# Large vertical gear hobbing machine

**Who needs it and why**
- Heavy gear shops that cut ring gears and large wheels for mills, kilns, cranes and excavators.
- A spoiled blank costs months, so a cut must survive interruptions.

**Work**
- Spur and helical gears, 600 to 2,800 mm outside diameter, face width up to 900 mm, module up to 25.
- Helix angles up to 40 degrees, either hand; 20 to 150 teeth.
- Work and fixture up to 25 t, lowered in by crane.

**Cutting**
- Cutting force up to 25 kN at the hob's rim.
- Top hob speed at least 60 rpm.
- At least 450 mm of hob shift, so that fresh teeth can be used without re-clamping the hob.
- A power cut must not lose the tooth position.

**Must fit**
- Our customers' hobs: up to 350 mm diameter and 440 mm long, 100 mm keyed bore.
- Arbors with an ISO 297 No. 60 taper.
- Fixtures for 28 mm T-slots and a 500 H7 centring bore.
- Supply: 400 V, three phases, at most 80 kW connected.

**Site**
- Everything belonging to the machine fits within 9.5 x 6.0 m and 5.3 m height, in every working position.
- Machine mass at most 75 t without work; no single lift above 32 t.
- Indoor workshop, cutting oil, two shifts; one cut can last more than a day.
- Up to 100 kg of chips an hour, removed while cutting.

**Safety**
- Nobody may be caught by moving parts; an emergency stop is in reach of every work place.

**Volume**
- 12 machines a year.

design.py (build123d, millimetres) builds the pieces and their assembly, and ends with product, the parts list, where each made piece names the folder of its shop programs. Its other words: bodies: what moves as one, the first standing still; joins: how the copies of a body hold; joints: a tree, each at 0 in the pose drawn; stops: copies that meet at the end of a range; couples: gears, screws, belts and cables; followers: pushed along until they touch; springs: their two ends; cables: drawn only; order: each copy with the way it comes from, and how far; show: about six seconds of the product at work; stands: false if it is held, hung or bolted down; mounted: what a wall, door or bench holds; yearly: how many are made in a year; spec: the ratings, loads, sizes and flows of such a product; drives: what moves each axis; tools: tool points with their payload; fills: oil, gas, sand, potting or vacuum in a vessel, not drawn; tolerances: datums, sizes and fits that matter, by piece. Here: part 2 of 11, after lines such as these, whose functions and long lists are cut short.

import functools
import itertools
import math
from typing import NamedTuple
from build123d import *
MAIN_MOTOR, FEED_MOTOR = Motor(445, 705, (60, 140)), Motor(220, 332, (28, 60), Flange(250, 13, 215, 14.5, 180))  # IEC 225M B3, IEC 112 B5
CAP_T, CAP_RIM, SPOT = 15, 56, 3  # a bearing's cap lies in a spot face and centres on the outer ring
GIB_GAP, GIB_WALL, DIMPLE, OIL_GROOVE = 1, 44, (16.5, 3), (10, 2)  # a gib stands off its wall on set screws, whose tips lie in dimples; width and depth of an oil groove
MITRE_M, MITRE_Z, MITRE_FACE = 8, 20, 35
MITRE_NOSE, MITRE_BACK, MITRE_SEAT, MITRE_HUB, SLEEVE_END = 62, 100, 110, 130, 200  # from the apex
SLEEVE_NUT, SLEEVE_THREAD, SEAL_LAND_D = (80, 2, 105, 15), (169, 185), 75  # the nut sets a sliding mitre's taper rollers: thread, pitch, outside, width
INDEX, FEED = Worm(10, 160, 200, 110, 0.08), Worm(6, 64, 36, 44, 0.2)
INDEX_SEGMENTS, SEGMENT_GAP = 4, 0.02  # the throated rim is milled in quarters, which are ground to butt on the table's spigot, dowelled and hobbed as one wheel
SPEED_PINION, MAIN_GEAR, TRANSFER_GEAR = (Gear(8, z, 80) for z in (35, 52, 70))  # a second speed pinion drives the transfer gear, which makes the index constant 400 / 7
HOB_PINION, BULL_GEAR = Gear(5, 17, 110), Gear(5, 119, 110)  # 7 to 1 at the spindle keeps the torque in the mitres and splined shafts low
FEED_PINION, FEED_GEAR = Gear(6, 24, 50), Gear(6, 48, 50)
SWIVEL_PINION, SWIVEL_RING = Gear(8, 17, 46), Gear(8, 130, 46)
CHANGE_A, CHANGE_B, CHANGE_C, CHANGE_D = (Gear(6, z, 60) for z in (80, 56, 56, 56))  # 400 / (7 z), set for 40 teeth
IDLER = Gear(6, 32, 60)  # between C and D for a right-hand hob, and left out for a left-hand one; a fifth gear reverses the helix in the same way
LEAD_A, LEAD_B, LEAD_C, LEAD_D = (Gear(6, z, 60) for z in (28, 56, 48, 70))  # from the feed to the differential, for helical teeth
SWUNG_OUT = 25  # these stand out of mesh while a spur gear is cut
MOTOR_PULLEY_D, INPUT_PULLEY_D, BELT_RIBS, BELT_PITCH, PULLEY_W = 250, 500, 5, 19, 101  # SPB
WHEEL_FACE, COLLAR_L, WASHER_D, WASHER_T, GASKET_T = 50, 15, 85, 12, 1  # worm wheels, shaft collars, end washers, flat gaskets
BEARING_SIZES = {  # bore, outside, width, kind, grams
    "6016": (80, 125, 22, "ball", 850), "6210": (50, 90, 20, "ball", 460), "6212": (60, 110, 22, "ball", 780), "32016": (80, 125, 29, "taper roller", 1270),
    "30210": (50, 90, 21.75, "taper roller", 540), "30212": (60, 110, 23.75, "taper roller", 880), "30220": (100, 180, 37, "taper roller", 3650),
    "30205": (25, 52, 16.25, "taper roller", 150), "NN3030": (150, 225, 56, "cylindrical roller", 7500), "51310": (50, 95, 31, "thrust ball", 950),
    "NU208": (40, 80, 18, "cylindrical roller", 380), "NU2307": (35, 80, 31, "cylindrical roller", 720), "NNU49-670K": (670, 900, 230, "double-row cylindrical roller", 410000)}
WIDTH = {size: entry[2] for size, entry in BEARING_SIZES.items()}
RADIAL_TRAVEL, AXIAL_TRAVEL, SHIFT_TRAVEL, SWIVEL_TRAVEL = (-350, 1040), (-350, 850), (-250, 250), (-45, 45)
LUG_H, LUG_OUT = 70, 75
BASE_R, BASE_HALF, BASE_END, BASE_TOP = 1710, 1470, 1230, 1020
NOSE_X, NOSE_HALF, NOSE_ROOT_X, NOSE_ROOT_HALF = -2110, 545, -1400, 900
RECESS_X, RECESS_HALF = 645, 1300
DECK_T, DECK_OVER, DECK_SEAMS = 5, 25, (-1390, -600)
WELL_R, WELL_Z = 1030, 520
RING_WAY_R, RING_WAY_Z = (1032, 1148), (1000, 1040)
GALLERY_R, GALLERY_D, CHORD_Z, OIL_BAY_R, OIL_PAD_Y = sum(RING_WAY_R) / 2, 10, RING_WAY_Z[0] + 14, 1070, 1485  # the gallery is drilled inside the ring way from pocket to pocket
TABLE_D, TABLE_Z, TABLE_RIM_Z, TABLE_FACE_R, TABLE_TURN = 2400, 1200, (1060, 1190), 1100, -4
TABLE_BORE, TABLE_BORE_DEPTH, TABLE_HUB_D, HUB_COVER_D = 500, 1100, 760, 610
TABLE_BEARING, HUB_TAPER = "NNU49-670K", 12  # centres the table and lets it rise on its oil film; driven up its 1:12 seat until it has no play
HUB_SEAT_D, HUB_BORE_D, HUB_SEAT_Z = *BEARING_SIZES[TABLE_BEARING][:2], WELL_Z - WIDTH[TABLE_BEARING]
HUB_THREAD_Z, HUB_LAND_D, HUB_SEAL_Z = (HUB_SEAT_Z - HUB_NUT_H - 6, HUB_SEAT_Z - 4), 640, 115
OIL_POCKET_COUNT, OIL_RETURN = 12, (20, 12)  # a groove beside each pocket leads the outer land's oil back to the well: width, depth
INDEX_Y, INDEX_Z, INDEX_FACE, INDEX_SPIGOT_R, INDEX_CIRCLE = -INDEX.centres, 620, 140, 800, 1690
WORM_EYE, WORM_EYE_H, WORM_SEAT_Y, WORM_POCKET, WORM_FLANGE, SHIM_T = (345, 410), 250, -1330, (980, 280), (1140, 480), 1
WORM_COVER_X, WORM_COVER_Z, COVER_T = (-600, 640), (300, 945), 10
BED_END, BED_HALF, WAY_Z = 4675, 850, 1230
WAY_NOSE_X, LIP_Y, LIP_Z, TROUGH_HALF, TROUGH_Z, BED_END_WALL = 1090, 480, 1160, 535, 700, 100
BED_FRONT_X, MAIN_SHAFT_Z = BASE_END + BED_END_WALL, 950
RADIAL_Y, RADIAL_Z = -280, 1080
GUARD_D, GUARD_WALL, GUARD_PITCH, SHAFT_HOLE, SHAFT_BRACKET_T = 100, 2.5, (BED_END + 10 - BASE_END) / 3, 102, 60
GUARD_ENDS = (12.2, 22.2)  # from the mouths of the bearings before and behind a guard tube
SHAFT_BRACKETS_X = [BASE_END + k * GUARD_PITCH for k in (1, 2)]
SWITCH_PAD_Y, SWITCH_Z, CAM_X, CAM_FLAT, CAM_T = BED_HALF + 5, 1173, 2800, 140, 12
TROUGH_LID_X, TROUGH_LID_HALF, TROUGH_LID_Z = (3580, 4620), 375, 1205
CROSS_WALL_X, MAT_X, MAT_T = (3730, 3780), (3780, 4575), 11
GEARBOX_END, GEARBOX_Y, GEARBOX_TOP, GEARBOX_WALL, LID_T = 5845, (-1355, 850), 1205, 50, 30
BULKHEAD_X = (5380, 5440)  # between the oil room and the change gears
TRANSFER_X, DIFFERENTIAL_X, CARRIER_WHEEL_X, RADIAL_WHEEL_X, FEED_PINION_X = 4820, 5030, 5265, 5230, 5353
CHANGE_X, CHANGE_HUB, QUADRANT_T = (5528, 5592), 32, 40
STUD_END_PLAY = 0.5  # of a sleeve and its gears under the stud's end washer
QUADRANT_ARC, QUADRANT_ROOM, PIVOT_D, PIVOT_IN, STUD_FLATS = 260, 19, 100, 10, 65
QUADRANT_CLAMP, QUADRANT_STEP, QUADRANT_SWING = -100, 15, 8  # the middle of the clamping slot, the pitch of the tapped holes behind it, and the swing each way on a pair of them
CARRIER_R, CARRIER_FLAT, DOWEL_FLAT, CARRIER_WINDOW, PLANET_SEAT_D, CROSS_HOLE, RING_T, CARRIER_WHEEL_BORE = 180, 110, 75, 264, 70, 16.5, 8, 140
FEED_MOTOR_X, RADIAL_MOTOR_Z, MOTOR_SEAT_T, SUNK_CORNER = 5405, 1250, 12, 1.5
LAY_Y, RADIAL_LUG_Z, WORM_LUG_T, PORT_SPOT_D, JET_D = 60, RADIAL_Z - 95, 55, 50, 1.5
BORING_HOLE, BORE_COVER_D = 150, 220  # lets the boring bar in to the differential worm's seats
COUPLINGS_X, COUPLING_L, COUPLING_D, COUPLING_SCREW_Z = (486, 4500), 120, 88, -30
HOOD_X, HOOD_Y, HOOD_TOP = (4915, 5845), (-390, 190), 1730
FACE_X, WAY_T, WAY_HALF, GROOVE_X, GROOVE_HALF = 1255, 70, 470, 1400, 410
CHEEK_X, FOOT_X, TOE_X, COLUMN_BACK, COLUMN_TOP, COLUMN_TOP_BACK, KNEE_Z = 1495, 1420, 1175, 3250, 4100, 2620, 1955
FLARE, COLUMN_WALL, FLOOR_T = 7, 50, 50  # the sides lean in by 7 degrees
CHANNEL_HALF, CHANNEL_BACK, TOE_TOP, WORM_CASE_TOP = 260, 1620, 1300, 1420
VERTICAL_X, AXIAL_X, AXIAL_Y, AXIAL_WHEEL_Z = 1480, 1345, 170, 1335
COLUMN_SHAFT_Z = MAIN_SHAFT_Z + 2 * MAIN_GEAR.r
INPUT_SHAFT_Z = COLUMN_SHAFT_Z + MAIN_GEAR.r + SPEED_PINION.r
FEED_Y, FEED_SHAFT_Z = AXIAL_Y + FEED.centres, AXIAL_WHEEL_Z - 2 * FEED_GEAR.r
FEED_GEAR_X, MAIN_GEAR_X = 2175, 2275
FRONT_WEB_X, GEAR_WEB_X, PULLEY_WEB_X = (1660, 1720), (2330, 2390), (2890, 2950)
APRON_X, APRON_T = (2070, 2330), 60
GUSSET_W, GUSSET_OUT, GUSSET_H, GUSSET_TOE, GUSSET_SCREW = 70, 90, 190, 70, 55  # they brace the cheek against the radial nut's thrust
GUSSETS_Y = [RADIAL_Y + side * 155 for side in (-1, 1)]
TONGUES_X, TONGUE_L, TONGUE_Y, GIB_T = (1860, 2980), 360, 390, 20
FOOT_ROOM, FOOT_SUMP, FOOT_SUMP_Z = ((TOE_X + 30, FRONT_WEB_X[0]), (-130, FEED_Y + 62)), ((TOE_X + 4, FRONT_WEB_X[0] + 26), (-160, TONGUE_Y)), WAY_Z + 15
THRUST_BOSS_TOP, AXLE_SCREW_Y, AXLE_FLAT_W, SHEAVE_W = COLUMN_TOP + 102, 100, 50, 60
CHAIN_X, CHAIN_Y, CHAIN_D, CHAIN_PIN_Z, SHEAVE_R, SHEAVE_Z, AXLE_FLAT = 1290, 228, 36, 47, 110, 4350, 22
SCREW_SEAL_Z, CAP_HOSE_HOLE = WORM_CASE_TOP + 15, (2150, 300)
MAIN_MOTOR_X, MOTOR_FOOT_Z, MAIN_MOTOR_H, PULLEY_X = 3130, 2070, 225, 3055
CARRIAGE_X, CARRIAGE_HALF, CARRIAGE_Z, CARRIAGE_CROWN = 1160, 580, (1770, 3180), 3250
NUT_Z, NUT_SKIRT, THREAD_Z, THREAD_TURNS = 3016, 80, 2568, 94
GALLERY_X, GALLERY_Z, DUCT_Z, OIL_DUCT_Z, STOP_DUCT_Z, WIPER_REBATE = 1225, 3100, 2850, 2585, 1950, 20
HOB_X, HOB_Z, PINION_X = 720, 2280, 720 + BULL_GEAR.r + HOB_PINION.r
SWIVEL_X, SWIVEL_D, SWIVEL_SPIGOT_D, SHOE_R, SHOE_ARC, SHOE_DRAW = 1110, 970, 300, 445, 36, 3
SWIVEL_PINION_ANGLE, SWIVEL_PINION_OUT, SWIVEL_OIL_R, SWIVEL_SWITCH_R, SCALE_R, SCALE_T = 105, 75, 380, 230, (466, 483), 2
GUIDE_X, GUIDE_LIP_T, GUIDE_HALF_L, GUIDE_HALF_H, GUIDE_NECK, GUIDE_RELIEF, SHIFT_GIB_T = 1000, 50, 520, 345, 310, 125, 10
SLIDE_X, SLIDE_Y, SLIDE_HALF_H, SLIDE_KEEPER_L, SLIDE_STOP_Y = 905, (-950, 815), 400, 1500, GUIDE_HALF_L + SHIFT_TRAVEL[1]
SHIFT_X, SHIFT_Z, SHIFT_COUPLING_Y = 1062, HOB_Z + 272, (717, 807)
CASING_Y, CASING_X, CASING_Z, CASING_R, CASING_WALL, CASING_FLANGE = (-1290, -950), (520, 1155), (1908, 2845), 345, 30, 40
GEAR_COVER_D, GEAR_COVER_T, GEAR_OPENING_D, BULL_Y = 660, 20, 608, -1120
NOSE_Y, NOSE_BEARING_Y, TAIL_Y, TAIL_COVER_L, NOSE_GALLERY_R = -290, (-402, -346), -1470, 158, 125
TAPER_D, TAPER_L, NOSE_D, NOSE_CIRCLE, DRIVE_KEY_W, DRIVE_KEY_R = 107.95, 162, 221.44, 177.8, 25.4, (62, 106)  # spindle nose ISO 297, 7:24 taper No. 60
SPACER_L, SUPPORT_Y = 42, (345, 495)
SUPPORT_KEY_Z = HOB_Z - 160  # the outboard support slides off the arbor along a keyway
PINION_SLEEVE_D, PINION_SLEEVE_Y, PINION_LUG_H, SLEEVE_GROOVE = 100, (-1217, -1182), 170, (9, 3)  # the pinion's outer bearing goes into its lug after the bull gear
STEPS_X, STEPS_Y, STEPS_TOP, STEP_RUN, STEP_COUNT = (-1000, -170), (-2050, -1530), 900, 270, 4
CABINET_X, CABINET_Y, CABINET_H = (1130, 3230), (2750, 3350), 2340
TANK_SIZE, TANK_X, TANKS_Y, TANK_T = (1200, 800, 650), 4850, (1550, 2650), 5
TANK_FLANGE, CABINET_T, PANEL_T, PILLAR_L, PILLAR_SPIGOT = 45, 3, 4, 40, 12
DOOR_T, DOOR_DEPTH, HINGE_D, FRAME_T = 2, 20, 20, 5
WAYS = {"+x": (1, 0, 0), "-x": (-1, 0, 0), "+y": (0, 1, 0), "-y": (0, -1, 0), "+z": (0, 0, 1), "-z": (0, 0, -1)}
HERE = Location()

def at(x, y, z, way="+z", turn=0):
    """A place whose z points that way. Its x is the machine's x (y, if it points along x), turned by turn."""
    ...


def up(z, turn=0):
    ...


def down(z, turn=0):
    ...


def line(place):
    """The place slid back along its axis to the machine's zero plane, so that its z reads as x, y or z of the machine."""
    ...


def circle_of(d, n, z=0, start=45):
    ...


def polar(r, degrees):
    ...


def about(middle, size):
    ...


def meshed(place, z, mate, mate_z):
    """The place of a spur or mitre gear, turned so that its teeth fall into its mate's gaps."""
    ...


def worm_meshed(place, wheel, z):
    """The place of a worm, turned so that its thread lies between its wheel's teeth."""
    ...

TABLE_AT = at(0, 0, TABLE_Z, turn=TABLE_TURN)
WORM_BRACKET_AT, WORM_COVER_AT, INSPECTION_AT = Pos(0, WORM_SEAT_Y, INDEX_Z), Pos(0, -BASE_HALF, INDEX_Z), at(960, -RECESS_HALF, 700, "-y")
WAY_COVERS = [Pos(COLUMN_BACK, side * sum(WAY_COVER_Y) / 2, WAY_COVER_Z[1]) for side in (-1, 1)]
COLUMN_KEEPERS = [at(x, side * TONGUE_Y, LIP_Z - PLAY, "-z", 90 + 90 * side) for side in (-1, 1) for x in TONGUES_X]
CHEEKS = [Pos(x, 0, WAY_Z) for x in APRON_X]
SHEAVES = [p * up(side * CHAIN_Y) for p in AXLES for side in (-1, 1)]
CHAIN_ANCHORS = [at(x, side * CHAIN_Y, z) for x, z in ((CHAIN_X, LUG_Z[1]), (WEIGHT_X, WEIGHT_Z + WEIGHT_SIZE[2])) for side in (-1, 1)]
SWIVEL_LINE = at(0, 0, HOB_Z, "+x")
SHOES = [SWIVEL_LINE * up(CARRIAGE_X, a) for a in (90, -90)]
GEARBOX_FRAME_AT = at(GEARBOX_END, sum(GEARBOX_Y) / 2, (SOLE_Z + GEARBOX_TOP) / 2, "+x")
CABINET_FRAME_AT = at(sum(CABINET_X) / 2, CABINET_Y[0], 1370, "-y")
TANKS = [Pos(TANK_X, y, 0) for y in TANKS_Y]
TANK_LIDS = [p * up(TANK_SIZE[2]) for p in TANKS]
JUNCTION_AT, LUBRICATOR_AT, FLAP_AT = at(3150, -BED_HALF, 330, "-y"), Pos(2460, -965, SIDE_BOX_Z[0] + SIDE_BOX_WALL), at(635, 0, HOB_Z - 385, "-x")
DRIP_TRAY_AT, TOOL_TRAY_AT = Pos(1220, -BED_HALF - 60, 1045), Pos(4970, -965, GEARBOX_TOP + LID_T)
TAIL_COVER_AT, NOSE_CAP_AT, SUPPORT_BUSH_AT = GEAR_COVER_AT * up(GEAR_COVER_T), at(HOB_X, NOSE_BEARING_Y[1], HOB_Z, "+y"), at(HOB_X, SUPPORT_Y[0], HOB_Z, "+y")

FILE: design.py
WORK_STOPS = {"base stop": (at(685, -RECESS_HALF, 880, "-y"), "Table base-1"), "carriage stop": (at(GALLERY_X, -CARRIAGE_HALF, STOP_DUCT_Z, "-y"), "Carriage-1")}

# On the far side: the switches for overtravel and the end of the rapid approach, and their cam on the column.
RADIAL_SWITCHES = [at(CAM_X + x, SWITCH_PAD_Y, SWITCH_Z, "+y", 180) for x in (RADIAL_TRAVEL[0] - CAM_FLAT / 2, -150, RADIAL_TRAVEL[1] + CAM_FLAT / 2)]
RADIAL_CAM_AT = at(CAM_X, SWITCH_PAD_Y + 20 - CAM_T / 2, SWITCH_Z + 51, "+y", 180)
TANK_FRONTS = [p * at(TANK_SIZE[0] / 2, 0, 0, "+x") for p in TANKS]
GAUGES, DRAINS = ([p * Pos(*spot) for p in TANK_FRONTS] for spot in ((-200, 440), (200, 40)))
STRAINER_AT, HUB_COVER_AT = TANK_LIDS[1] * Pos(350, 0, COVER_T), TABLE_AT * down(-TABLE_BORE_DEPTH)

# The cabinet's gear. On the mounting panel x runs to the right, y up, and z toward the doors.
CABINET_AT = Pos(sum(CABINET_X) / 2, CABINET_Y[0], 0)
MOUNTING_AT = CABINET_FRAME_AT * up(CABINET_Y[0] - CABINET_Y[1] + CABINET_T + PILLAR_L + PANEL_T)
MAIN_INVERTER_AT, BREAKER_AT, TRANSFORMER_AT, EARTH_BAR_AT = (MOUNTING_AT * Pos(*p) for p in ((-730, 300), (820, 560), (-400, -100), (270, -760)))
FEED_INVERTERS = [MOUNTING_AT * Pos(x, 230) for x in (-480, -310)]
RAIL_X, RAIL_L, ROW_PITCH, DUCT_SLOT, FIXING_SLOT = 270, 800, 330, 20, 12
RAILS, DUCTS = ([MOUNTING_AT * Pos(RAIL_X, top - k * ROW_PITCH) for k in range(4)] for top in (560, 560 + ROW_PITCH / 2))
GLAND_PLATE_AT = at(CABINET_X[1] - 450, CABINET_Y[0] - FRAME_T, 130, "-y")
FAN_AT = at(CABINET_X[0], sum(CABINET_Y) / 2, 600, "-x")
OUTLET_AT, ISOLATOR_AT, STOP_AT = (at(CABINET_X[1], sum(CABINET_Y) / 2, z, "+x") for z in (2080, 1550, 1200))
MOTOR_BREAKERS = {  # how many, and the range of the overload release in amperes
    "Oil pump breaker": (1, 6.3, 10), "Scavenge pump breaker": (1, 2.5, 4), "Coolant pump breaker": (1, 1.6, 2.5), "Return pump breaker": (1, 2.5, 4),
    "Swivel breaker": (1, 1.6, 2.5), "Shift breaker": (1, 1.6, 2.5), "Transformer breaker": (1, 2.5, 4)}
MODULES = {  # on a 35 mm rail: width, height, depth, height of the front, depth of the shoulders
    "Circuit breaker": (53.4, 85, 68, 45, 44), "Main contactor": (70, 140, 152, 84, 106), "Contactor": (45, 58, 73, 35, 51), "Power supply": (85, 125, 128, 110, 115),
    "Safety relay": (22.5, 100, 115, 80, 95), "Control relay": (216, 80, 75, 36, 40), "Power terminal": (64, 60, 60, 42, 45), "Terminal block": (465, 48, 42, 33, 32),
    "Controller": (130, 100, 75, 60, 55), "Fuse holder": (106, 125, 77, 45, 50), "Control fuse": (36, 90, 98, 45, 70), **dict.fromkeys(MOTOR_BREAKERS, (45, 90, 78, 45, 50))}
RAIL_ROWS = [{"Circuit breaker": 2, **{piece: n for piece, (n, *_) in MOTOR_BREAKERS.items()}, "Fuse holder": 1},
             {"Main contactor": 1, "Contactor": 8}, {"Power supply": 1, "Safety relay": 1, "Controller": 1, "Control relay": 1, "Control fuse": 1}, {"Power terminal": 1, "Terminal block": 1}]
MODULE_WAYS = {"Control relay": 8, "Power terminal": 4, "Terminal block": 15}  # bought as ready-made rows


def on_rail(piece):
    """The places of a kind of module, from the left end of its rail."""
    rail, row = next(pair for pair in zip(RAILS, RAIL_ROWS) if piece in pair[1])
    names = [name for name, n in row.items() for _ in range(n)]
    ends = itertools.accumulate(MODULES[name][0] + (0.2 if row is RAIL_ROWS[-1] else 15) for name in names)
    return [rail * Pos(60 - RAIL_L / 2 + end - MODULES[name][0] / 2, 0, 7.5) for name, end in zip(names, ends) if name == piece]


# Each wedge's +x points in under its casting.
WEDGES = [at(x, side * (half + LUG_OUT), 0, turn=-90 * side) for side in (-1, 1) for x, half in ((-750, BASE_HALF), (350, BASE_HALF), (1050, RECESS_HALF), (2160, BED_HALF), (2900, BED_HALF), (4200, BED_HALF))]
WEDGES += [at(*polar(BASE_R + LUG_OUT, a), 0, turn=a + 180) for a in (-138, 138)] + [at(NOSE_X - LUG_OUT, y, 0) for y in (-350, 350)]
WEDGES += [at(x, y + side * LUG_OUT, 0, turn=-90 * side) for side, y in zip((-1, 1), GEARBOX_Y) for x in (4950, 5650)]

# Steps, cabinet and tanks are bolted to the floor by two lugs each
FLOOR_LUGS = [at(x, STEPS_Y[0] + DECK_T, 0, turn=90) for x in (STEPS_X[0] + 40, STEPS_X[1])] + [at(x, sum(CABINET_Y) / 2, 0, turn=turn) for x, turn in zip(CABINET_X, (180, 0))]
FLOOR_LUGS += [p * up(0, turn) * Pos(TANK_SIZE[0] / 2, 0) for p in TANKS for turn in (180, 0)]

# The index and hob drives, from the table back to the hob; each gear is turned into mesh with the one before.
INDEX_WHEEL_AT = at(0, 0, INDEX_Z, turn=TABLE_TURN)
INDEX_WORM_AT = worm_meshed(at(0, INDEX_Y, INDEX_Z, "+x"), INDEX_WHEEL_AT, INDEX.z)
SEGMENTS = [INDEX_WHEEL_AT * up(0, 180 / INDEX.z + 360 * k / INDEX_SEGMENTS) for k in range(INDEX_SEGMENTS)]
COUPLINGS = [INDEX_WORM_AT * up(COUPLINGS_X[0]), INDEX_WORM_AT * down(COUPLINGS_X[1])]
GUARDS = [at(BASE_END + GUARD_ENDS[0] + k * GUARD_PITCH, INDEX_Y, INDEX_Z, "+x") for k in range(3)]
DIFFERENTIAL_Y, DIFFERENTIAL_Z = (a + b for a, b in zip((0, MAIN_SHAFT_Z), polar(SPEED_PINION.r + TRANSFER_GEAR.r, 210)))


def quadrant_places(pivot, driver, first, second):
    """A quadrant and its stud, which stands first from the driving shaft and second from the pivot."""
    dy, dz = (b - a for a, b in zip(pivot, driver))
    span = math.hypot(dy, dz)
    angle = math.degrees(math.atan2(dz, dy) + math.acos((span ** 2 + second ** 2 - first ** 2) / (2 * span * second)))
    quadrant = at(BULKHEAD_X[1], *pivot, "+x", angle)
    return quadrant, quadrant * Pos(second, 0)


QUADRANT_AT, STUD_AT = quadrant_places((INDEX_Y, INDEX_Z), (DIFFERENTIAL_Y, DIFFERENTIAL_Z), CHANGE_A.r + CHANGE_B.r, CHANGE_C.r + 2 * IDLER.r + CHANGE_D.r)
IDLER_STUD_AT = QUADRANT_AT * Pos(CHANGE_D.r + IDLER.r, 0)
CHANGE_D_AT = INDEX_WORM_AT * up(CHANGE_X[1])
IDLER_AT = meshed(line(IDLER_STUD_AT) * up(CHANGE_X[1]), IDLER.z, CHANGE_D_AT, CHANGE_D.z)
CHANGE_C_AT = meshed(line(STUD_AT) * up(CHANGE_X[1]), CHANGE_C.z, IDLER_AT, IDLER.z)
CHANGE_B_AT = line(CHANGE_C_AT) * up(CHANGE_X[0])
CHANGE_A_AT = meshed(at(CHANGE_X[0], DIFFERENTIAL_Y, DIFFERENTIAL_Z, "+x"), CHANGE_A.z, CHANGE_B_AT, CHANGE_B.z)
CARRIER_AT = at(DIFFERENTIAL_X, DIFFERENTIAL_Y, DIFFERENTIAL_Z, "+x")
OUTPUT_SUN_AT = line(CHANGE_A_AT) * up(DIFFERENTIAL_X)
PLANET_PINS = [at(*CARRIER_AT.position, way) for way in ("+z", "-z")]
PLANETS = [meshed(p, MITRE_Z, OUTPUT_SUN_AT, MITRE_Z) for p in PLANET_PINS]
INPUT_SUN_AT = meshed(at(*CARRIER_AT.position, "-x"), MITRE_Z, PLANETS[0], MITRE_Z)
TRANSFER_GEAR_AT = INPUT_SUN_AT * up(DIFFERENTIAL_X - TRANSFER_X)
BED_SHAFT_AT = meshed(at(TRANSFER_X, 0, MAIN_SHAFT_Z, "+x"), SPEED_PINION.z, TRANSFER_GEAR_AT, TRANSFER_GEAR.z)
MAIN_SLEEVE_AT = line(BED_SHAFT_AT) * up(MAIN_GEAR_X)
COLUMN_SHAFT_AT = meshed(at(MAIN_GEAR_X, 0, COLUMN_SHAFT_Z, "+x"), MAIN_GEAR.z, MAIN_SLEEVE_AT, MAIN_GEAR.z)
INPUT_SHAFT_AT = meshed(at(MAIN_GEAR_X, 0, INPUT_SHAFT_Z, "+x"), SPEED_PINION.z, COLUMN_SHAFT_AT, MAIN_GEAR.z)
INPUT_PULLEY_AT = line(INPUT_SHAFT_AT) * up(PULLEY_X)
MAIN_MOTOR_AT = at(MAIN_MOTOR_X, 0, MOTOR_FOOT_Z + MAIN_MOTOR_H, "-x", 180)
MOTOR_PULLEY_AT = MAIN_MOTOR_AT * up(MAIN_MOTOR_X - PULLEY_X)
COLUMN_MITRE_AT = line(COLUMN_SHAFT_AT) * up(VERTICAL_X)
FOOT_MITRE_AT = meshed(at(VERTICAL_X, 0, COLUMN_SHAFT_Z), MITRE_Z, COLUMN_MITRE_AT, MITRE_Z)
CARRIAGE_MITRE_AT = line(FOOT_MITRE_AT) * up(HOB_Z)
REAR_MITRE_AT = meshed(at(VERTICAL_X, 0, HOB_Z, "-x"), MITRE_Z, CARRIAGE_MITRE_AT, MITRE_Z)
FRONT_MITRE_AT = REAR_MITRE_AT * down(VERTICAL_X - PINION_X)
HEAD_MITRE_AT = meshed(at(PINION_X, 0, HOB_Z, "-y"), MITRE_Z, FRONT_MITRE_AT, MITRE_Z)
HOB_PINION_AT = HEAD_MITRE_AT * down(-BULL_Y)
BULL_GEAR_AT = meshed(at(HOB_X, BULL_Y, HOB_Z, "+y"), BULL_GEAR.z, HOB_PINION_AT, HOB_PINION.z)
HOB_AT = line(BULL_GEAR_AT)
SLIDING_MITRES = {"foot mitre": (FOOT_MITRE_AT, "Column-1"), "carriage mitre": (CARRIAGE_MITRE_AT, "Carriage-1"), "head mitre": (HEAD_MITRE_AT, "Swivel plate-1")}
DRIVE_KEYS = [HOB_AT * p for p in circle_of(sum(DRIVE_KEY_R), 2, NOSE_Y - DRIVE_KEY_W / 2, 0)]

# The feeds, and the train that turns the differential's carrier.
AXIAL_WHEEL_AT = at(AXIAL_X, AXIAL_Y, AXIAL_WHEEL_Z)
AXIAL_NUT_AT = at(AXIAL_X, AXIAL_Y, NUT_Z)
AXIAL_WORM_AT = worm_meshed(at(AXIAL_X, FEED_Y, AXIAL_WHEEL_Z, "+x"), AXIAL_WHEEL_AT, FEED.z)
WORM_GEAR_AT = line(AXIAL_WORM_AT) * up(FEED_GEAR_X)
FEED_SLEEVE_AT = meshed(at(FEED_GEAR_X, FEED_Y, FEED_SHAFT_Z, "+x"), FEED_GEAR.z, WORM_GEAR_AT, FEED_GEAR.z)
FEED_SHAFT_AT = line(FEED_SLEEVE_AT) * up(FEED_PINION_X)
FEED_MOTOR_AT = at(FEED_MOTOR_X, *(a + b for a, b in zip((FEED_Y, FEED_SHAFT_Z), polar(FEED_GEAR.r + FEED_PINION.r, -30))), "-x")
FEED_PINION_AT = meshed(FEED_MOTOR_AT * up(FEED_MOTOR_X - FEED_PINION_X), FEED_PINION.z, FEED_SHAFT_AT, FEED_GEAR.z)
RADIAL_WHEEL_AT = at(RADIAL_WHEEL_X, RADIAL_Y, RADIAL_Z, "+x")
RADIAL_NUT_AT = line(RADIAL_WHEEL_AT) * up(APRON_X[1] + APRON_T)
RADIAL_WORM_AT = worm_meshed(at(RADIAL_WHEEL_X, RADIAL_Y + FEED.centres, RADIAL_Z), RADIAL_WHEEL_AT, FEED.z)
RADIAL_MOTOR_AT = at(RADIAL_WHEEL_X, RADIAL_Y + FEED.centres, RADIAL_MOTOR_Z)
MOTOR_SEAT_AT = RADIAL_MOTOR_AT * up(-MOTOR_SEAT_T - SHIM_T)
CARRIER_WHEEL_AT = line(CARRIER_AT) * up(CARRIER_WHEEL_X)
LAY_Z = DIFFERENTIAL_Z - FEED.centres
CARRIER_WORM_AT = worm_meshed(at(CARRIER_WHEEL_X, DIFFERENTIAL_Y, LAY_Z, "+y"), CARRIER_WHEEL_AT, FEED.z)
WORM_MITRE_AT = line(CARRIER_WORM_AT) * down(LAY_Y)
BORE_COVER_AT = at(CARRIER_WHEEL_X, GEARBOX_Y[1] - SPOT, LAY_Z, "+y")
LAY_SHAFT_AT = meshed(at(CARRIER_WHEEL_X, LAY_Y, LAY_Z, "+x"), MITRE_Z, WORM_MITRE_AT, MITRE_Z)
LEAD_QUADRANT_AT, LEAD_STUD_AT = quadrant_places((LAY_Y, LAY_Z), (FEED_Y, FEED_SHAFT_Z), LEAD_A.r + LEAD_B.r + SWUNG_OUT, LEAD_C.r + LEAD_D.r)
LOCK_AT, LEAD_D_AT = (line(LAY_SHAFT_AT) * up(x) for x in CHANGE_X)
LEAD_C_AT = meshed(line(LEAD_STUD_AT) * up(CHANGE_X[1]), LEAD_C.z, LEAD_D_AT, LEAD_D.z)
LEAD_B_AT, LEAD_A_AT = (line(p) * up(CHANGE_X[0]) for p in (LEAD_C_AT, FEED_SHAFT_AT))
QUADRANTS, STUDS = (QUADRANT_AT, LEAD_QUADRANT_AT), (STUD_AT, LEAD_STUD_AT, IDLER_STUD_AT)
STUD_SLEEVES = [CHANGE_B_AT, LEAD_B_AT, line(IDLER_AT) * up(CHANGE_X[0])]
SPIRAL_COVERS = {copy: at(BED_FRONT_X, p.position.Y, p.position.Z, "+x") for copy, p in (("Shaft cover-1", BED_SHAFT_AT), ("Shaft cover-2", FEED_SHAFT_AT), ("Screw cover-1", RADIAL_WHEEL_AT))}
CARRIER_RINGS = [CARRIER_AT * down(-MITRE_SEAT - WIDTH["6016"]), CARRIER_WHEEL_AT * up(WHEEL_FACE / 2)]
SUN_END = DIFFERENTIAL_X - TRANSFER_X + MAIN_GEAR.face / 2 + 8
CARRIER_LUGS_Y = [(DIFFERENTIAL_Y - 225, DIFFERENTIAL_Y - 175), (DIFFERENTIAL_Y + 175, DIFFERENTIAL_Y + 225)]
SWIVEL_RING_AT = SWIVEL_LINE * up(SWIVEL_X + 25)
SWIVEL_MOTOR_AT = SWIVEL_LINE * Pos(*polar(SWIVEL_RING.r + SWIVEL_PINION.r, SWIVEL_PINION_ANGLE)) * down(CARRIAGE_X + 50)
SWIVEL_PINION_AT = meshed(SWIVEL_MOTOR_AT * up(SWIVEL_PINION_OUT), SWIVEL_PINION.z, SWIVEL_RING_AT, SWIVEL_RING.z)
SHIFT_SCREW_AT, SHIFT_MOTOR_AT, SHIFT_NUT_AT = at(SHIFT_X, 0, SHIFT_Z, "+y"), at(SHIFT_X, SLIDE_Y[1], SHIFT_Z, "-y"), at(SHIFT_X, -GUIDE_HALF_L, SHIFT_Z, "-y")


# ---------------------------------------------------------------- rolling bearings
class Bearing(NamedTuple):
    """A bearing that reaches from its place along +z, the way that it is drawn off."""
    size: str
    place: Location
    shaft: str
    housing: str


def bearing(size, axis, mouth, way, shaft, housing):
    """A bearing on an axis, flush with the mouth of a bore that opens toward way (1 or -1)."""
    width = WIDTH[size]
    return Bearing(size, line(axis) * (up(mouth - width) if way > 0 else down(mouth + width)), shaft + "-1" * shaft[-1].isalpha(), housing + "-1" * housing[-1].isalpha())


OIL_ROOM_X = BED_END + GEARBOX_WALL
SWIVEL_BEARINGS_X, COLUMN_BEARING_X = (1205, 1315), 1696
BEARINGS = {
    "table": bearing(TABLE_BEARING, HERE, WELL_Z, 1, "Table", "Table base"),
    "worm left": bearing("30220", INDEX_WORM_AT, -WORM_EYE[1], -1, "Index worm", "Worm bracket"),
    "worm right": bearing("30220", INDEX_WORM_AT, WORM_EYE[1], 1, "Index worm", "Worm bracket"),
    "index shaft front": bearing("6212", INDEX_WORM_AT, BASE_END, 1, "Index shaft", "Table base"),
    **{f"index shaft {k}": bearing("6212", INDEX_WORM_AT, x, 1, "Index shaft", "Bed") for k, x in enumerate(SHAFT_BRACKETS_X)},
    "output front": bearing("6212", INDEX_WORM_AT, BED_END, -1, "Output shaft", "Gearbox housing"),
    "output rear": bearing("6212", INDEX_WORM_AT, BULKHEAD_X[1] - PIVOT_IN, 1, "Output shaft", "Gearbox housing"),
    "differential front": bearing("NU208", CARRIER_AT, OIL_ROOM_X, 1, "Differential shaft", "Gearbox housing"),
    "differential rear": bearing("6212", CARRIER_AT, BULKHEAD_X[1], 1, "Differential shaft", "Gearbox housing"),
    "carrier front": bearing("6016", CARRIER_AT, DIFFERENTIAL_X - MITRE_SEAT, 1, "Input sun gear", "Differential carrier"),
    "carrier rear": bearing("6212", CARRIER_AT, CARRIER_WHEEL_X + WHEEL_FACE / 2, 1, "Differential shaft", "Differential carrier"),
    "carrier worm near": bearing("30210", CARRIER_WORM_AT, CARRIER_LUGS_Y[0][1], 1, "Differential worm", "Gearbox housing"),
    "carrier worm far": bearing("30210", CARRIER_WORM_AT, CARRIER_LUGS_Y[1][1], 1, "Differential worm", "Gearbox housing"),
    "lay front": bearing("NU208", LAY_SHAFT_AT, OIL_ROOM_X, 1, "Lay shaft", "Gearbox housing"),
    "lay rear": bearing("6212", LAY_SHAFT_AT, BULKHEAD_X[1] - PIVOT_IN, 1, "Lay shaft", "Gearbox housing"),
    "bed shaft front": bearing("NU208", BED_SHAFT_AT, BED_FRONT_X, 1, "Bed shaft", "Bed"),
    "bed shaft rear": bearing("6212", BED_SHAFT_AT, BED_END, 1, "Bed shaft", "Bed"),
    "feed shaft front": bearing("NU208", FEED_SHAFT_AT, BED_FRONT_X, 1, "Feed shaft", "Bed"),
    "feed shaft rear": bearing("6212", FEED_SHAFT_AT, BED_END, 1, "Feed shaft", "Bed"),
    "feed shaft tail": bearing("6210", FEED_SHAFT_AT, BULKHEAD_X[1], 1, "Feed shaft", "Gearbox housing"),
    "radial front": bearing("NU208", RADIAL_WHEEL_AT, BED_FRONT_X, 1, "Radial screw", "Bed"),
    "radial thrust inner": bearing("30212", RADIAL_WHEEL_AT, BED_END - WIDTH["30212"], 1, "Radial screw", "Bed"),
    "radial thrust outer": bearing("30212", RADIAL_WHEEL_AT, BED_END, 1, "Radial screw", "Bed"),
    "radial tail": bearing("6210", RADIAL_WHEEL_AT, BULKHEAD_X[1], 1, "Radial screw", "Gearbox housing"),
    "radial worm foot": bearing("30210", RADIAL_WORM_AT, RADIAL_LUG_Z, 1, "Radial worm", "Gearbox housing"),
    "radial worm head": bearing("30210", RADIAL_WORM_AT, GEARBOX_TOP + WIDTH["30210"], 1, "Radial worm", "Gearbox lid"),
    **{f"{name} sleeve {end}": bearing("6016", axis, mouth, way, f"{name.capitalize()} sleeve gear", cheek) for name, axis in (("main", BED_SHAFT_AT), ("feed", FEED_SHAFT_AT))
       for end, mouth, way, cheek in (("front", APRON_X[0] + APRON_T, 1, "Apron cheek-1"), ("rear", APRON_X[1], -1, "Apron cheek-2"))},
    "column shaft front": bearing("30212", COLUMN_SHAFT_AT, COLUMN_BEARING_X, 1, "Column shaft", "Column"),
    "column shaft rear": bearing("30212", COLUMN_SHAFT_AT, GEAR_WEB_X[1], 1, "Column shaft", "Column"),
    "input front": bearing("30212", INPUT_SHAFT_AT, GEAR_WEB_X[1], 1, "Input shaft", "Column"),
    "input rear": bearing("30212", INPUT_SHAFT_AT, PULLEY_WEB_X[1], 1, "Input shaft", "Column"),
    "axial worm front": bearing("30210", AXIAL_WORM_AT, TOE_X, -1, "Axial worm", "Column"),
    "axial worm rear": bearing("30210", AXIAL_WORM_AT, GEAR_WEB_X[0], -1, "Axial worm", "Column"),
    "axial screw foot": bearing("6212", AXIAL_WHEEL_AT, WORM_CASE_TOP, 1, "Axial screw", "Column"),  # floats: the screw hangs from the cap
    "axial thrust lower": bearing("51310", AXIAL_WHEEL_AT, COLUMN_TOP, -1, "Axial screw", "Column cap"),
    "axial thrust upper": bearing("51310", AXIAL_WHEEL_AT, THRUST_BOSS_TOP, 1, "Axial screw", "Column cap"),
    "vertical shaft head": bearing("6210", FOOT_MITRE_AT, COLUMN_TOP + FLOOR_T, 1, "Vertical shaft", "Column cap"),
    **{f"{name} {k}": Bearing("32016", place * down(MITRE_SEAT + (2 - k) * WIDTH["32016"]), f"Sliding mitre gear-{n + 1}", housing) for n, (name, (place, housing)) in enumerate(SLIDING_MITRES.items()) for k in (0, 1)},
    "swivel shaft front": bearing("30212", SWIVEL_LINE, SWIVEL_BEARINGS_X[0], -1, "Swivel shaft", "Carriage"),
    "swivel shaft rear": bearing("30212", SWIVEL_LINE, SWIVEL_BEARINGS_X[1], 1, "Swivel shaft", "Carriage"),
    "pinion outer": bearing("NU2307", HOB_PINION_AT, PINION_SLEEVE_Y[1], 1, "Pinion shaft", "Bearing sleeve"),
    "pinion inner": bearing("6212", HOB_PINION_AT, CASING_Y[1], 1, "Pinion shaft", "Gear casing"),
    "spindle nose": bearing("NN3030", HOB_AT, NOSE_BEARING_Y[1], 1, "Hob spindle", "Hob slide"),
    **{f"spindle tail {k}": bearing("30220", HOB_AT, CASING_Y[0] - GEAR_COVER_T + WIDTH["30220"] * (1 - k), -1, "Hob spindle", "Gear cover") for k in (0, 1)},
    **{f"shift thrust {k}": bearing("30205", SHIFT_SCREW_AT, CASING_Y[0] + WIDTH["30205"] * (1 - k), -1, "Shift screw", "Gear casing") for k in (0, 1)},
    **{f"sheave {k} {end}": Bearing("6210", p * seat, f"Sheave axle-{k // 2 + 1}", f"Chain sheave-{k + 1}") for k, p in enumerate(SHEAVES) for end, seat in (("near", down(-10)), ("far", up(10)))}}
CUP_FIRST = [  # taper rollers whose cup bears on the floor of its seat, or on the other cup of its pair
    "carrier worm near", "radial thrust inner", "radial worm foot", "column shaft front", "input front", "axial worm rear", "swivel shaft front", "swivel shaft rear",
    "spindle tail 1", "shift thrust 1", *(name + " 1" for name in SLIDING_MITRES)]


def cap_place(name):
    """The mouth of a bearing's bore, square to the machine."""
    size, place, *_ = BEARINGS[name]
    mouth = Plane(place * up(WIDTH[size]))
    return at(*mouth.origin, max(WAYS, key=lambda way: mouth.z_dir.dot(Vector(WAYS[way]))))


CAPS = {  # piece: the shaft that passes through it, and the bearings that it shuts in
    "Worm end cap": (0, ["worm left"]), "Worm seal cap": (60, ["worm right"]), "Thrust cap": (70, ["radial thrust outer"]),
    "Large seal cap": (60, ["index shaft front", "index shaft 0", "index shaft 1", "output front", "differential rear", "bed shaft rear", "feed shaft rear", "input rear", "pinion inner"]),
    "Large end cap": (0, ["column shaft rear"]), "Small seal cap": (50, ["feed shaft tail", "carrier worm far", "vertical shaft head"]), "Small end cap": (0, ["radial tail", "axial worm front"])}
CAPPED = {name: d for d, names in CAPS.values() for name in names}
CAP_SHIMS = {  # under one cap of each pair of taper rollers; ground at assembly to set the pair's end play
    "Worm cap shim": ["worm left"], "Large cap shim": ["radial thrust outer", "column shaft rear", "input rear"], "Small cap shim": ["axial worm front", "carrier worm far"]}
SHIM = {name: f"{piece}-{k + 1}" for piece, names in CAP_SHIMS.items() for k, name in enumerate(names)}
SEAL_SIZES = {32: (52, 7), 50: (72, 8), 60: (80, 8), 70: (90, 10), SEAL_LAND_D: (110, 12), 95: (120, 12), 170: (200, 15), HUB_LAND_D: (680, 20)}  # DIN 3760: outside, width
CLIP_SIZES = {50: (2, 47, 2.15), 60: (2, 57, 2.15), 80: (2.5, 76.5, 2.65)}  # DIN 471: thickness, groove diameter and width


class Ring(NamedTuple):
    """A lip seal in its host, or a circlip on it, for a shaft of diameter d; it reaches from its place along +z."""
    d: int
    place: Location
    host: str


CAP = {name: f"{piece}-{k + 1}" for piece, (_, names) in CAPS.items() for k, name in enumerate(names)}

SEALS = {
    **{name: Ring(d, cap_place(name) * down(4 + SEAL_SIZES[d][1]), CAP[name]) for name, d in CAPPED.items() if d},
    **{name: Ring(60, cap_place(name) * down(12), f"Quadrant pivot-{k + 1}") for k, name in enumerate(("output rear", "lay rear"))},
    "radial worm": Ring(50, RADIAL_MOTOR_AT * down(-9), "Motor seat-1"), "table hub": Ring(HUB_LAND_D, up(HUB_SEAL_Z), "Table base-1"),
    "worm bath": Ring(70, line(AXIAL_WORM_AT) * down(FRONT_WEB_X[1]), "Column-1"), "shift screw": Ring(32, SHIFT_SCREW_AT * down(CASING_Y[1]), "Gear casing-1"),
    **{name: Ring(SEAL_LAND_D, place * down(SLEEVE_END), housing) for name, (place, housing) in SLIDING_MITRES.items()},
    "axial screw": Ring(SEAL_LAND_D, line(AXIAL_WHEEL_AT) * down(SCREW_SEAL_Z), "Column-1"),
    "nose": Ring(170, NOSE_CAP_AT * down(16), "Nose cap-1"), "tail": Ring(95, TAIL_COVER_AT * down(TAIL_COVER_L), "Tail cover-1")}
CLIPS = {
    **{name: Ring(BEARING_SIZES[BEARINGS[name].size][0], cap_place(name), BEARINGS[name].shaft)
       for name in ("bed shaft rear", "feed shaft rear", "feed shaft tail", "differential rear", "lay rear", "vertical shaft head", "pinion inner")},
    "bed gear inner": Ring(60, BED_SHAFT_AT * down(-MAIN_GEAR.face / 2), "Bed shaft-1"), "bed gear outer": Ring(60, BED_SHAFT_AT * up(MAIN_GEAR.face / 2), "Bed shaft-1"),
    "transfer gear": Ring(80, TRANSFER_GEAR_AT * up(MAIN_GEAR.face / 2), "Input sun gear-1"), "lead a": Ring(50, LEAD_A_AT * down(-CHANGE_HUB), "Feed shaft-1"),
    "change a": Ring(60, CHANGE_A_AT * down(-CHANGE_HUB - COLLAR_L), "Differential shaft-1"), "change d": Ring(60, CHANGE_D_AT * down(-CHANGE_HUB - COLLAR_L), "Output shaft-1"),
    "worm mitre": Ring(50, WORM_MITRE_AT * down(MITRE_NOSE), "Differential worm-1"), "worm mitre back": Ring(50, WORM_MITRE_AT * up(MITRE_HUB), "Differential worm-1"),
    "input pulley": Ring(60, INPUT_PULLEY_AT * down(-PULLEY_W / 2 - COLLAR_L), "Input shaft-1"),
    **{f"sheave {k}": Ring(50, p * (up(SHEAVE_W / 2) if k % 2 else down(-SHEAVE_W / 2)), f"Sheave axle-{k // 2 + 1}") for k, p in enumerate(SHEAVES)}}
SPACERS = {  # piece: shaft, length, place
    "Sun spacer": (80, SUN_END - 8 - MAIN_GEAR.face - MITRE_SEAT - WIDTH["6016"], INPUT_SUN_AT * up(MITRE_SEAT + WIDTH["6016"])),
    "Carrier spacer": (60, CARRIER_WHEEL_X + WHEEL_FACE / 2 - WIDTH["6212"] - DIFFERENTIAL_X - MITRE_HUB, OUTPUT_SUN_AT * up(MITRE_HUB)),
    "Feed spacer": (50, BULKHEAD_X[1] - WIDTH["6210"] - FEED_PINION_X - FEED_GEAR.face / 2, FEED_SHAFT_AT * up(FEED_GEAR.face / 2)),
    "Thrust sleeve": (60, RADIAL_WHEEL_X - WHEEL_FACE / 2 - BED_END, RADIAL_WHEEL_AT * down(-WHEEL_FACE / 2)),
    "Column spacer": (60, MAIN_GEAR_X - MAIN_GEAR.face / 2 - COLUMN_BEARING_X, COLUMN_SHAFT_AT * down(-MAIN_GEAR.face / 2)),
    "Pinion spacer": (60, GEAR_WEB_X[1] - WIDTH["30212"] - MAIN_GEAR_X - SPEED_PINION.face / 2, INPUT_SHAFT_AT * up(SPEED_PINION.face / 2)),
    "Worm spacer": (50, GEAR_WEB_X[0] - FEED_GEAR_X - FEED_GEAR.face / 2, WORM_GEAR_AT * up(FEED_GEAR.face / 2)),
    "Screw spacer": (60, WORM_CASE_TOP - WIDTH["6212"] - AXIAL_WHEEL_Z - WHEEL_FACE / 2, AXIAL_WHEEL_AT * up(WHEEL_FACE / 2)),
    "Idler spacer": (60, 2 * CHANGE_HUB, STUD_SLEEVES[2] * up(-CHANGE_HUB)),
    "Swivel spacer": (60, VERTICAL_X - MITRE_HUB - SWIVEL_BEARINGS_X[1], REAR_MITRE_AT * up(MITRE_HUB))}


class LockNut(NamedTuple):
    """A slotted nut that bears at its place, on a thread of its shaft."""
    d: int
    pitch: float
    outside: int
    width: int
    place: Location
    shaft: str


LOCK_NUTS = {
    "Lock nut KM11": LockNut(55, 2, 75, 11, RADIAL_WHEEL_AT * up(WHEEL_FACE / 2), "Radial screw-1"),
    "Lock nut M50": LockNut(50, 1.5, 75, 25, cap_place("axial thrust upper"), "Axial screw-1"),
    "Lock nut KM30": LockNut(150, 2, 195, 24, HOB_AT * down(NOSE_BEARING_Y[0]), "Hob spindle-1"),
    "Lock nut KM25": LockNut(125, 2, 160, 21, BULL_GEAR_AT * down(-BULL_GEAR.face / 2), "Hob spindle-1"),
    "Lock nut KM20": LockNut(100, 2, 130, 18, cap_place("spindle tail 1"), "Hob spindle-1"),
    "Lock nut M25": LockNut(25, 1.5, 38, 14, cap_place("shift thrust 1"), "Shift screw-1")}


class Dowels(NamedTuple):
    """Parallel pins. The places lie on the joint's face, and the pins go so deep into the copy under it."""
    d: int
    length: int
    deep: float
    places: list
    into: str


DOWELS = {
    **{f"shoe {k}": Dowels(20, 80, 30, [p * Pos(SHOE_R, 0) * down(0)], f"Clamp shoe-{k + 1}") for k, p in enumerate(SHOES)},
    "index wheel": Dowels(20, 80, 40, [p * down(INDEX_FACE / 2, a) * Pos(INDEX_CIRCLE / 2, 0) for p in SEGMENTS for a in (-30, 30)], "Table-1"),
    "worm bracket": Dowels(20, 80, 30, [at(side * 265, WORM_SEAT_Y, INDEX_Z + side * 200, "-y") for side in (-1, 1)], "Table base-1"),
    "bed": Dowels(20, 80, 30, [at(BASE_END, y, 320, "+x") for y in (-925, 925)], "Table base-1"),
    "gearbox": Dowels(20, 80, 30, [at(BED_END, y, 410, "-x") for y in (-780, 780)], "Gearbox housing-1"),
    "gearbox lid": Dowels(12, 50, 20, [at(5040, y, GEARBOX_TOP) for y in (GEARBOX_Y[0] + 25, GEARBOX_Y[1] - 25)], "Gearbox housing-1"),
    "planet pins": Dowels(16, 120, 60, [at(DIFFERENTIAL_X, DIFFERENTIAL_Y, DIFFERENTIAL_Z + z, "+y") for z in (145, -145)], "Differential carrier-1"),
    **{f"cheek {k}": Dowels(20, 80, 30, [p * Pos(APRON_T / 2, y) for y in (-165, 185)], f"Apron cheek-{k + 1}") for k, p in enumerate(CHEEKS)},
    "cap": Dowels(20, 80, 30, [Pos(1750, y, COLUMN_TOP) for y in (-405, 405)], "Column-1"),
    "casing": Dowels(20, 80, 40, [at(HOB_X, CASING_Y[1], HOB_Z, "-y") * p for p in circle_of(340, 2, 0, 30)], "Hob slide-1"),
    **{f"chain pin {k}": Dowels(12, 45, 22.5, [p * at(0, 0, CHAIN_PIN_Z, "+y")], f"Chain anchor-{k + 1}") for k, p in enumerate(CHAIN_ANCHORS)}}


class Key(NamedTuple):
    d: int
    length: int
    place: Location
    shaft: str


KEYED = {
    "change a": Key(60, 50, CHANGE_A_AT, "Differential shaft-1"), "change b": Key(60, 50, CHANGE_B_AT, "Stud sleeve-1"),
    "change c": Key(60, 50, CHANGE_C_AT, "Stud sleeve-1"), "change d": Key(60, 50, CHANGE_D_AT, "Output shaft-1"),
    "lead a": Key(50, 45, LEAD_A_AT, "Feed shaft-1"), "lead b": Key(60, 50, LEAD_B_AT, "Stud sleeve-2"), "lead c": Key(60, 50, LEAD_C_AT, "Stud sleeve-2"),
    "lead d": Key(60, 50, LEAD_D_AT, "Lay shaft-1"), "lock": Key(60, 50, LOCK_AT, "Lay shaft-1"),
    "radial wheel": Key(60, 50, RADIAL_WHEEL_AT, "Radial screw-1"), "axial wheel": Key(60, 50, AXIAL_WHEEL_AT, "Axial screw-1"),
    "bed gear": Key(60, 70, BED_SHAFT_AT, "Bed shaft-1"), "column gear": Key(60, 70, COLUMN_SHAFT_AT, "Column shaft-1"),
    "speed pinion": Key(60, 70, INPUT_SHAFT_AT, "Input shaft-1"), "input pulley": Key(60, 70, INPUT_PULLEY_AT, "Input shaft-1"),
    "idler": Key(60, 50, IDLER_AT, "Stud sleeve-3"), "support": Key(100, 125, at(SLIDE_X - 50, sum(SUPPORT_Y) / 2, SUPPORT_KEY_Z, "+y"), "Outboard support-1"),
    "worm gear": Key(50, 45, WORM_GEAR_AT, "Axial worm-1"), "feed gear": Key(50, 45, FEED_SHAFT_AT, "Feed shaft-1"),
    **{name: Key(50, 45, place * up(MITRE_BACK), shaft) for name, place, shaft in (
        ("output sun", OUTPUT_SUN_AT, "Differential shaft-1"), ("worm mitre", WORM_MITRE_AT, "Differential worm-1"), ("lay mitre", LAY_SHAFT_AT, "Lay shaft-1"))},
    **{name: Key(50, 63, place * up(MITRE_HUB - 33), shaft) for name, place, shaft in (
        ("column mitre", COLUMN_MITRE_AT, "Column shaft-1"), ("rear mitre", REAR_MITRE_AT, "Swivel shaft-1"), ("front mitre", FRONT_MITRE_AT, "Swivel shaft-1"))},
    "transfer gear": Key(80, 70, TRANSFER_GEAR_AT, "Input sun gear-1"), "bull gear": Key(130, 100, BULL_GEAR_AT, "Hob spindle-1"), "hob": Key(100, 280, HOB_AT, "Hob arbor-1"),
    "shift coupling": Key(24, 36, SHIFT_SCREW_AT * up(SHIFT_COUPLING_Y[0] + 24), "Shift screw-1"),
    **{f"swivel ring {k}": Key(50, 45, SWIVEL_RING_AT * p, "Swivel plate-1") for k, p in enumerate(circle_of(SWIVEL_D - 50, 2, 0, 90))}}


class Gib(NamedTuple):
    """Strips whose places lie on the way, with z toward the wall of their host; stations are those of the set screws."""
    length: float
    width: float
    thick: float
    stations: tuple
    places: list
    host: str
    screws = property(lambda g: [p * Pos(x, 0, g.thick + GIB_GAP + GIB_WALL) for p in g.places for x in g.stations])


GIBS = {
    "Column gib": Gib(TONGUE_L, WAY_Z - LIP_Z, GIB_T, (-65, 65), [at(x, LIP_Y, (LIP_Z + WAY_Z) / 2, "-y") for x in TONGUES_X], "Column-1"),
    "Carriage gib": Gib(1350, WAY_T, GIB_T, (-500, -250, 0, 250, 500), [at(FACE_X + WAY_T / 2, WAY_HALF, sum(CARRIAGE_Z) / 2, "+y", 90)], "Carriage-1"),
    "Shift gib": Gib(SLIDE_KEEPER_L, GUIDE_LIP_T, SHIFT_GIB_T, (-600, -200, 200, 600), [at(GUIDE_X + GUIDE_LIP_T / 2, 0, HOB_Z - GUIDE_HALF_H, "-z", 90)], "Hob slide-1")}


# ---------------------------------------------------------------- screwed joints
class Screws(NamedTuple):
    """Socket screws. The places lie on the joint's face with z toward the heads, which bear at grip; into is the tapped copy."""
    d: int
    length: int
    grip: float
    places: list
    into: str


def grid(place, xs, ys):
    return [place * Pos(x, y) for x in xs for y in ys]


def ring(place, d, n, start=45):
    return [place * p for p in circle_of(d, n, 0, start)]


SCREWS = {
    "ring way": Screws(12, 35, 15, ring(up(RING_WAY_Z[0]), 2 * GALLERY_R, OIL_POCKET_COUNT, 15), "Table base-1"),
    "table bearing": Screws(16, 40, WASHER_T, ring(up(WELL_Z), HUB_BORE_D + 60, 3, 0), "Table base-1"),
    "index wheel": Screws(20, 70, 40, [p * down(INDEX_FACE / 2, a) * Pos(INDEX_CIRCLE / 2, 0) for p in SEGMENTS for a in (-38, 0, 38)], "Table-1"),
    "worm bracket": Screws(24, 90, 50 + SHIM_T, grid(at(0, WORM_SEAT_Y + SHIM_T, INDEX_Z, "-y"), (-530, 0, 530), (-200, 200)), "Table base-1"),
    "worm cover": Screws(12, 30, COVER_T, grid(at(20, -BASE_HALF, INDEX_Z, "-y"), (-590, 0, 590), (-290, 295)), "Table base-1"),
    "inspection cover": Screws(12, 30, COVER_T, grid(INSPECTION_AT, (-135, 135), (-160, 160)), "Table base-1"),
    "nose deck": Screws(8, 20, DECK_T, grid(up(BASE_TOP), (-2050, -1460), (-480, 480)), "Table base-1"),
    "corner deck": Screws(8, 20, DECK_T, [at(x, side * y, BASE_TOP) for side in (-1, 1) for x, y in ((-1340, 500), (-1300, 1020), (-690, 1410))], "Table base-1"),
    "side deck": Screws(8, 20, DECK_T, [at(x, side * y, BASE_TOP) for side in (-1, 1) for x, y in ((-510, 1410), (560, 1410), (1150, 1230))], "Table base-1"),
    "bed": Screws(30, 110, 60, grid(at(BASE_END, 0, 0, "+x"), (-925, 925), (200, 430, 760, 920)), "Table base-1"),
    "gearbox": Screws(24, 90, 50, [at(BED_END, y, z, "-x") for y in (-780, 780) for z in (280, 540, 840, 1100)], "Gearbox housing-1"),
    "trough lid": Screws(8, 20, 4, grid(up(TROUGH_LID_Z), (sum(CROSS_WALL_X) / 2, TROUGH_LID_X[1] - 22), (-150, 150)), "Bed-1"),
    **{f"guard {k}": Screws(4, 6, GUARD_WALL, [at(p.position.X + 4, INDEX_Y, INDEX_Z - GUARD_D / 2 - 0.5, "-z")], f"Shaft guard-{k + 1}") for k, p in enumerate(GUARDS)},
    "drip tray": Screws(8, 20, 3, grid(at(1200, -BED_HALF, 1135, "-y"), (70, 160), (0,)), "Bed-1"),
    "junction box": Screws(8, 20, 5, grid(JUNCTION_AT, (-315, 315), (-70, 70)), "Bed-1"),
    "gearbox lid": Screws(16, 40, 12, grid(up(GEARBOX_TOP), (4800, 5290, 5780), (GEARBOX_Y[0] + 25, GEARBOX_Y[1] - 25)), "Gearbox housing-1"),
    "tool tray": Screws(8, 20, 3, grid(TOOL_TRAY_AT, (-200, 200), (0,)), "Gearbox lid-1"),
    "bore cover": Screws(12, 30, COVER_T, ring(BORE_COVER_AT, BORE_COVER_D - 34, 4), "Gearbox housing-1"),
    "feed hood": Screws(12, 30, 12, grid(up(GEARBOX_TOP + LID_T), (HOOD_X[0] + 120, HOOD_X[1] - 120), (HOOD_Y[0] - 20, HOOD_Y[1] + 20)), "Gearbox lid-1"),
    "door frame": Screws(12, 30, FRAME_T, grid(GEARBOX_FRAME_AT, (-900, 0, 900), (-540, 540)), "Gearbox housing-1"),
    **{f"quadrant {k}": Screws(20, 70, QUADRANT_T, [p * Pos(*polar(QUADRANT_ARC, a)) for a in about(QUADRANT_CLAMP, 2 * QUADRANT_STEP)], "Gearbox housing-1") for k, p in enumerate(QUADRANTS)},
    "lock": Screws(16, 40, 16, [LEAD_QUADRANT_AT * Pos(115, 0, QUADRANT_T)], "Lead quadrant-1"),
    "lead a": Screws(16, 40, WASHER_T, [LEAD_A_AT * up(CHANGE_HUB)], "Feed shaft-1"),
    "lead d": Screws(16, 40, WASHER_T, [LEAD_D_AT * up(CHANGE_HUB)], "Lay shaft-1"),
    "carrier front": Screws(8, 20, RING_T, ring(CARRIER_RINGS[0], 170, 4), "Differential carrier-1"),
    "carrier wheel": Screws(8, 70, 50 + RING_T, ring(CARRIER_WHEEL_AT * up(-WHEEL_FACE / 2), 170, 4), "Differential carrier-1"),
    "change a": Screws(16, 40, WASHER_T, [CHANGE_A_AT * up(CHANGE_HUB)], "Differential shaft-1"),
    "change d": Screws(16, 40, WASHER_T, [CHANGE_D_AT * up(CHANGE_HUB)], "Output shaft-1"),
    **{f"stud {k}": Screws(16, 40, WASHER_T, [p * up(CHANGE_HUB + STUD_END_PLAY)], f"Change gear stud-{k + 1}") for k, p in enumerate((CHANGE_C_AT, LEAD_C_AT, IDLER_AT))},
    "feed motor": Screws(12, 30, FEED_MOTOR.flange.thick, ring(FEED_MOTOR_AT * down(0), FEED_MOTOR.flange.circle, 4), "Gearbox housing-1"),
    "radial motor": Screws(12, 45, FEED_MOTOR.flange.thick + MOTOR_SEAT_T + SHIM_T, ring(MOTOR_SEAT_AT, FEED_MOTOR.flange.circle, 4), "Gearbox lid-1"),
    "column keepers": Screws(20, 70, 40, [p * Pos(x, 35) for p in COLUMN_KEEPERS for x in (-130, 0, 130)], "Column-1"),
    **{f"cheek {k}": Screws(24, 90, FLOOR_T, grid(p, (APRON_T / 2,), (-350, -200, 150)), f"Apron cheek-{k + 1}") for k, p in enumerate(CHEEKS)},
    "gussets": Screws(24, 90, FLOOR_T, grid(CHEEKS[1], (APRON_T + GUSSET_SCREW,), GUSSETS_Y), "Apron cheek-2"),
    "radial nut": Screws(16, 50, 25, ring(RADIAL_NUT_AT, 180, 6, 30), "Apron cheek-2"),
    "foot sump": Screws(8, 20, 5, [at(x, y, FOOT_SUMP_Z, "-z") for x in (1192, 1430, 1672) for y in (-145, 380)], "Column-1"),
    "way covers": Screws(12, 30, 5, [p * Pos(x, y, -5) for p in WAY_COVERS for x in (35, 125) for y in (-120, 120)], "Column-1"),
    "motor bracket": Screws(24, 90, 50, grid(at(COLUMN_BACK, 0, 0, "+x"), (-480, 480), (1570, 1730, 1890)), "Column-1"),
    "main motor": Screws(16, 50, 28, grid(at(MAIN_MOTOR_X, 0, MOTOR_FOOT_Z), (149, 460), (-178, 178)), "Motor plate-1"),  # IEC 225M feet
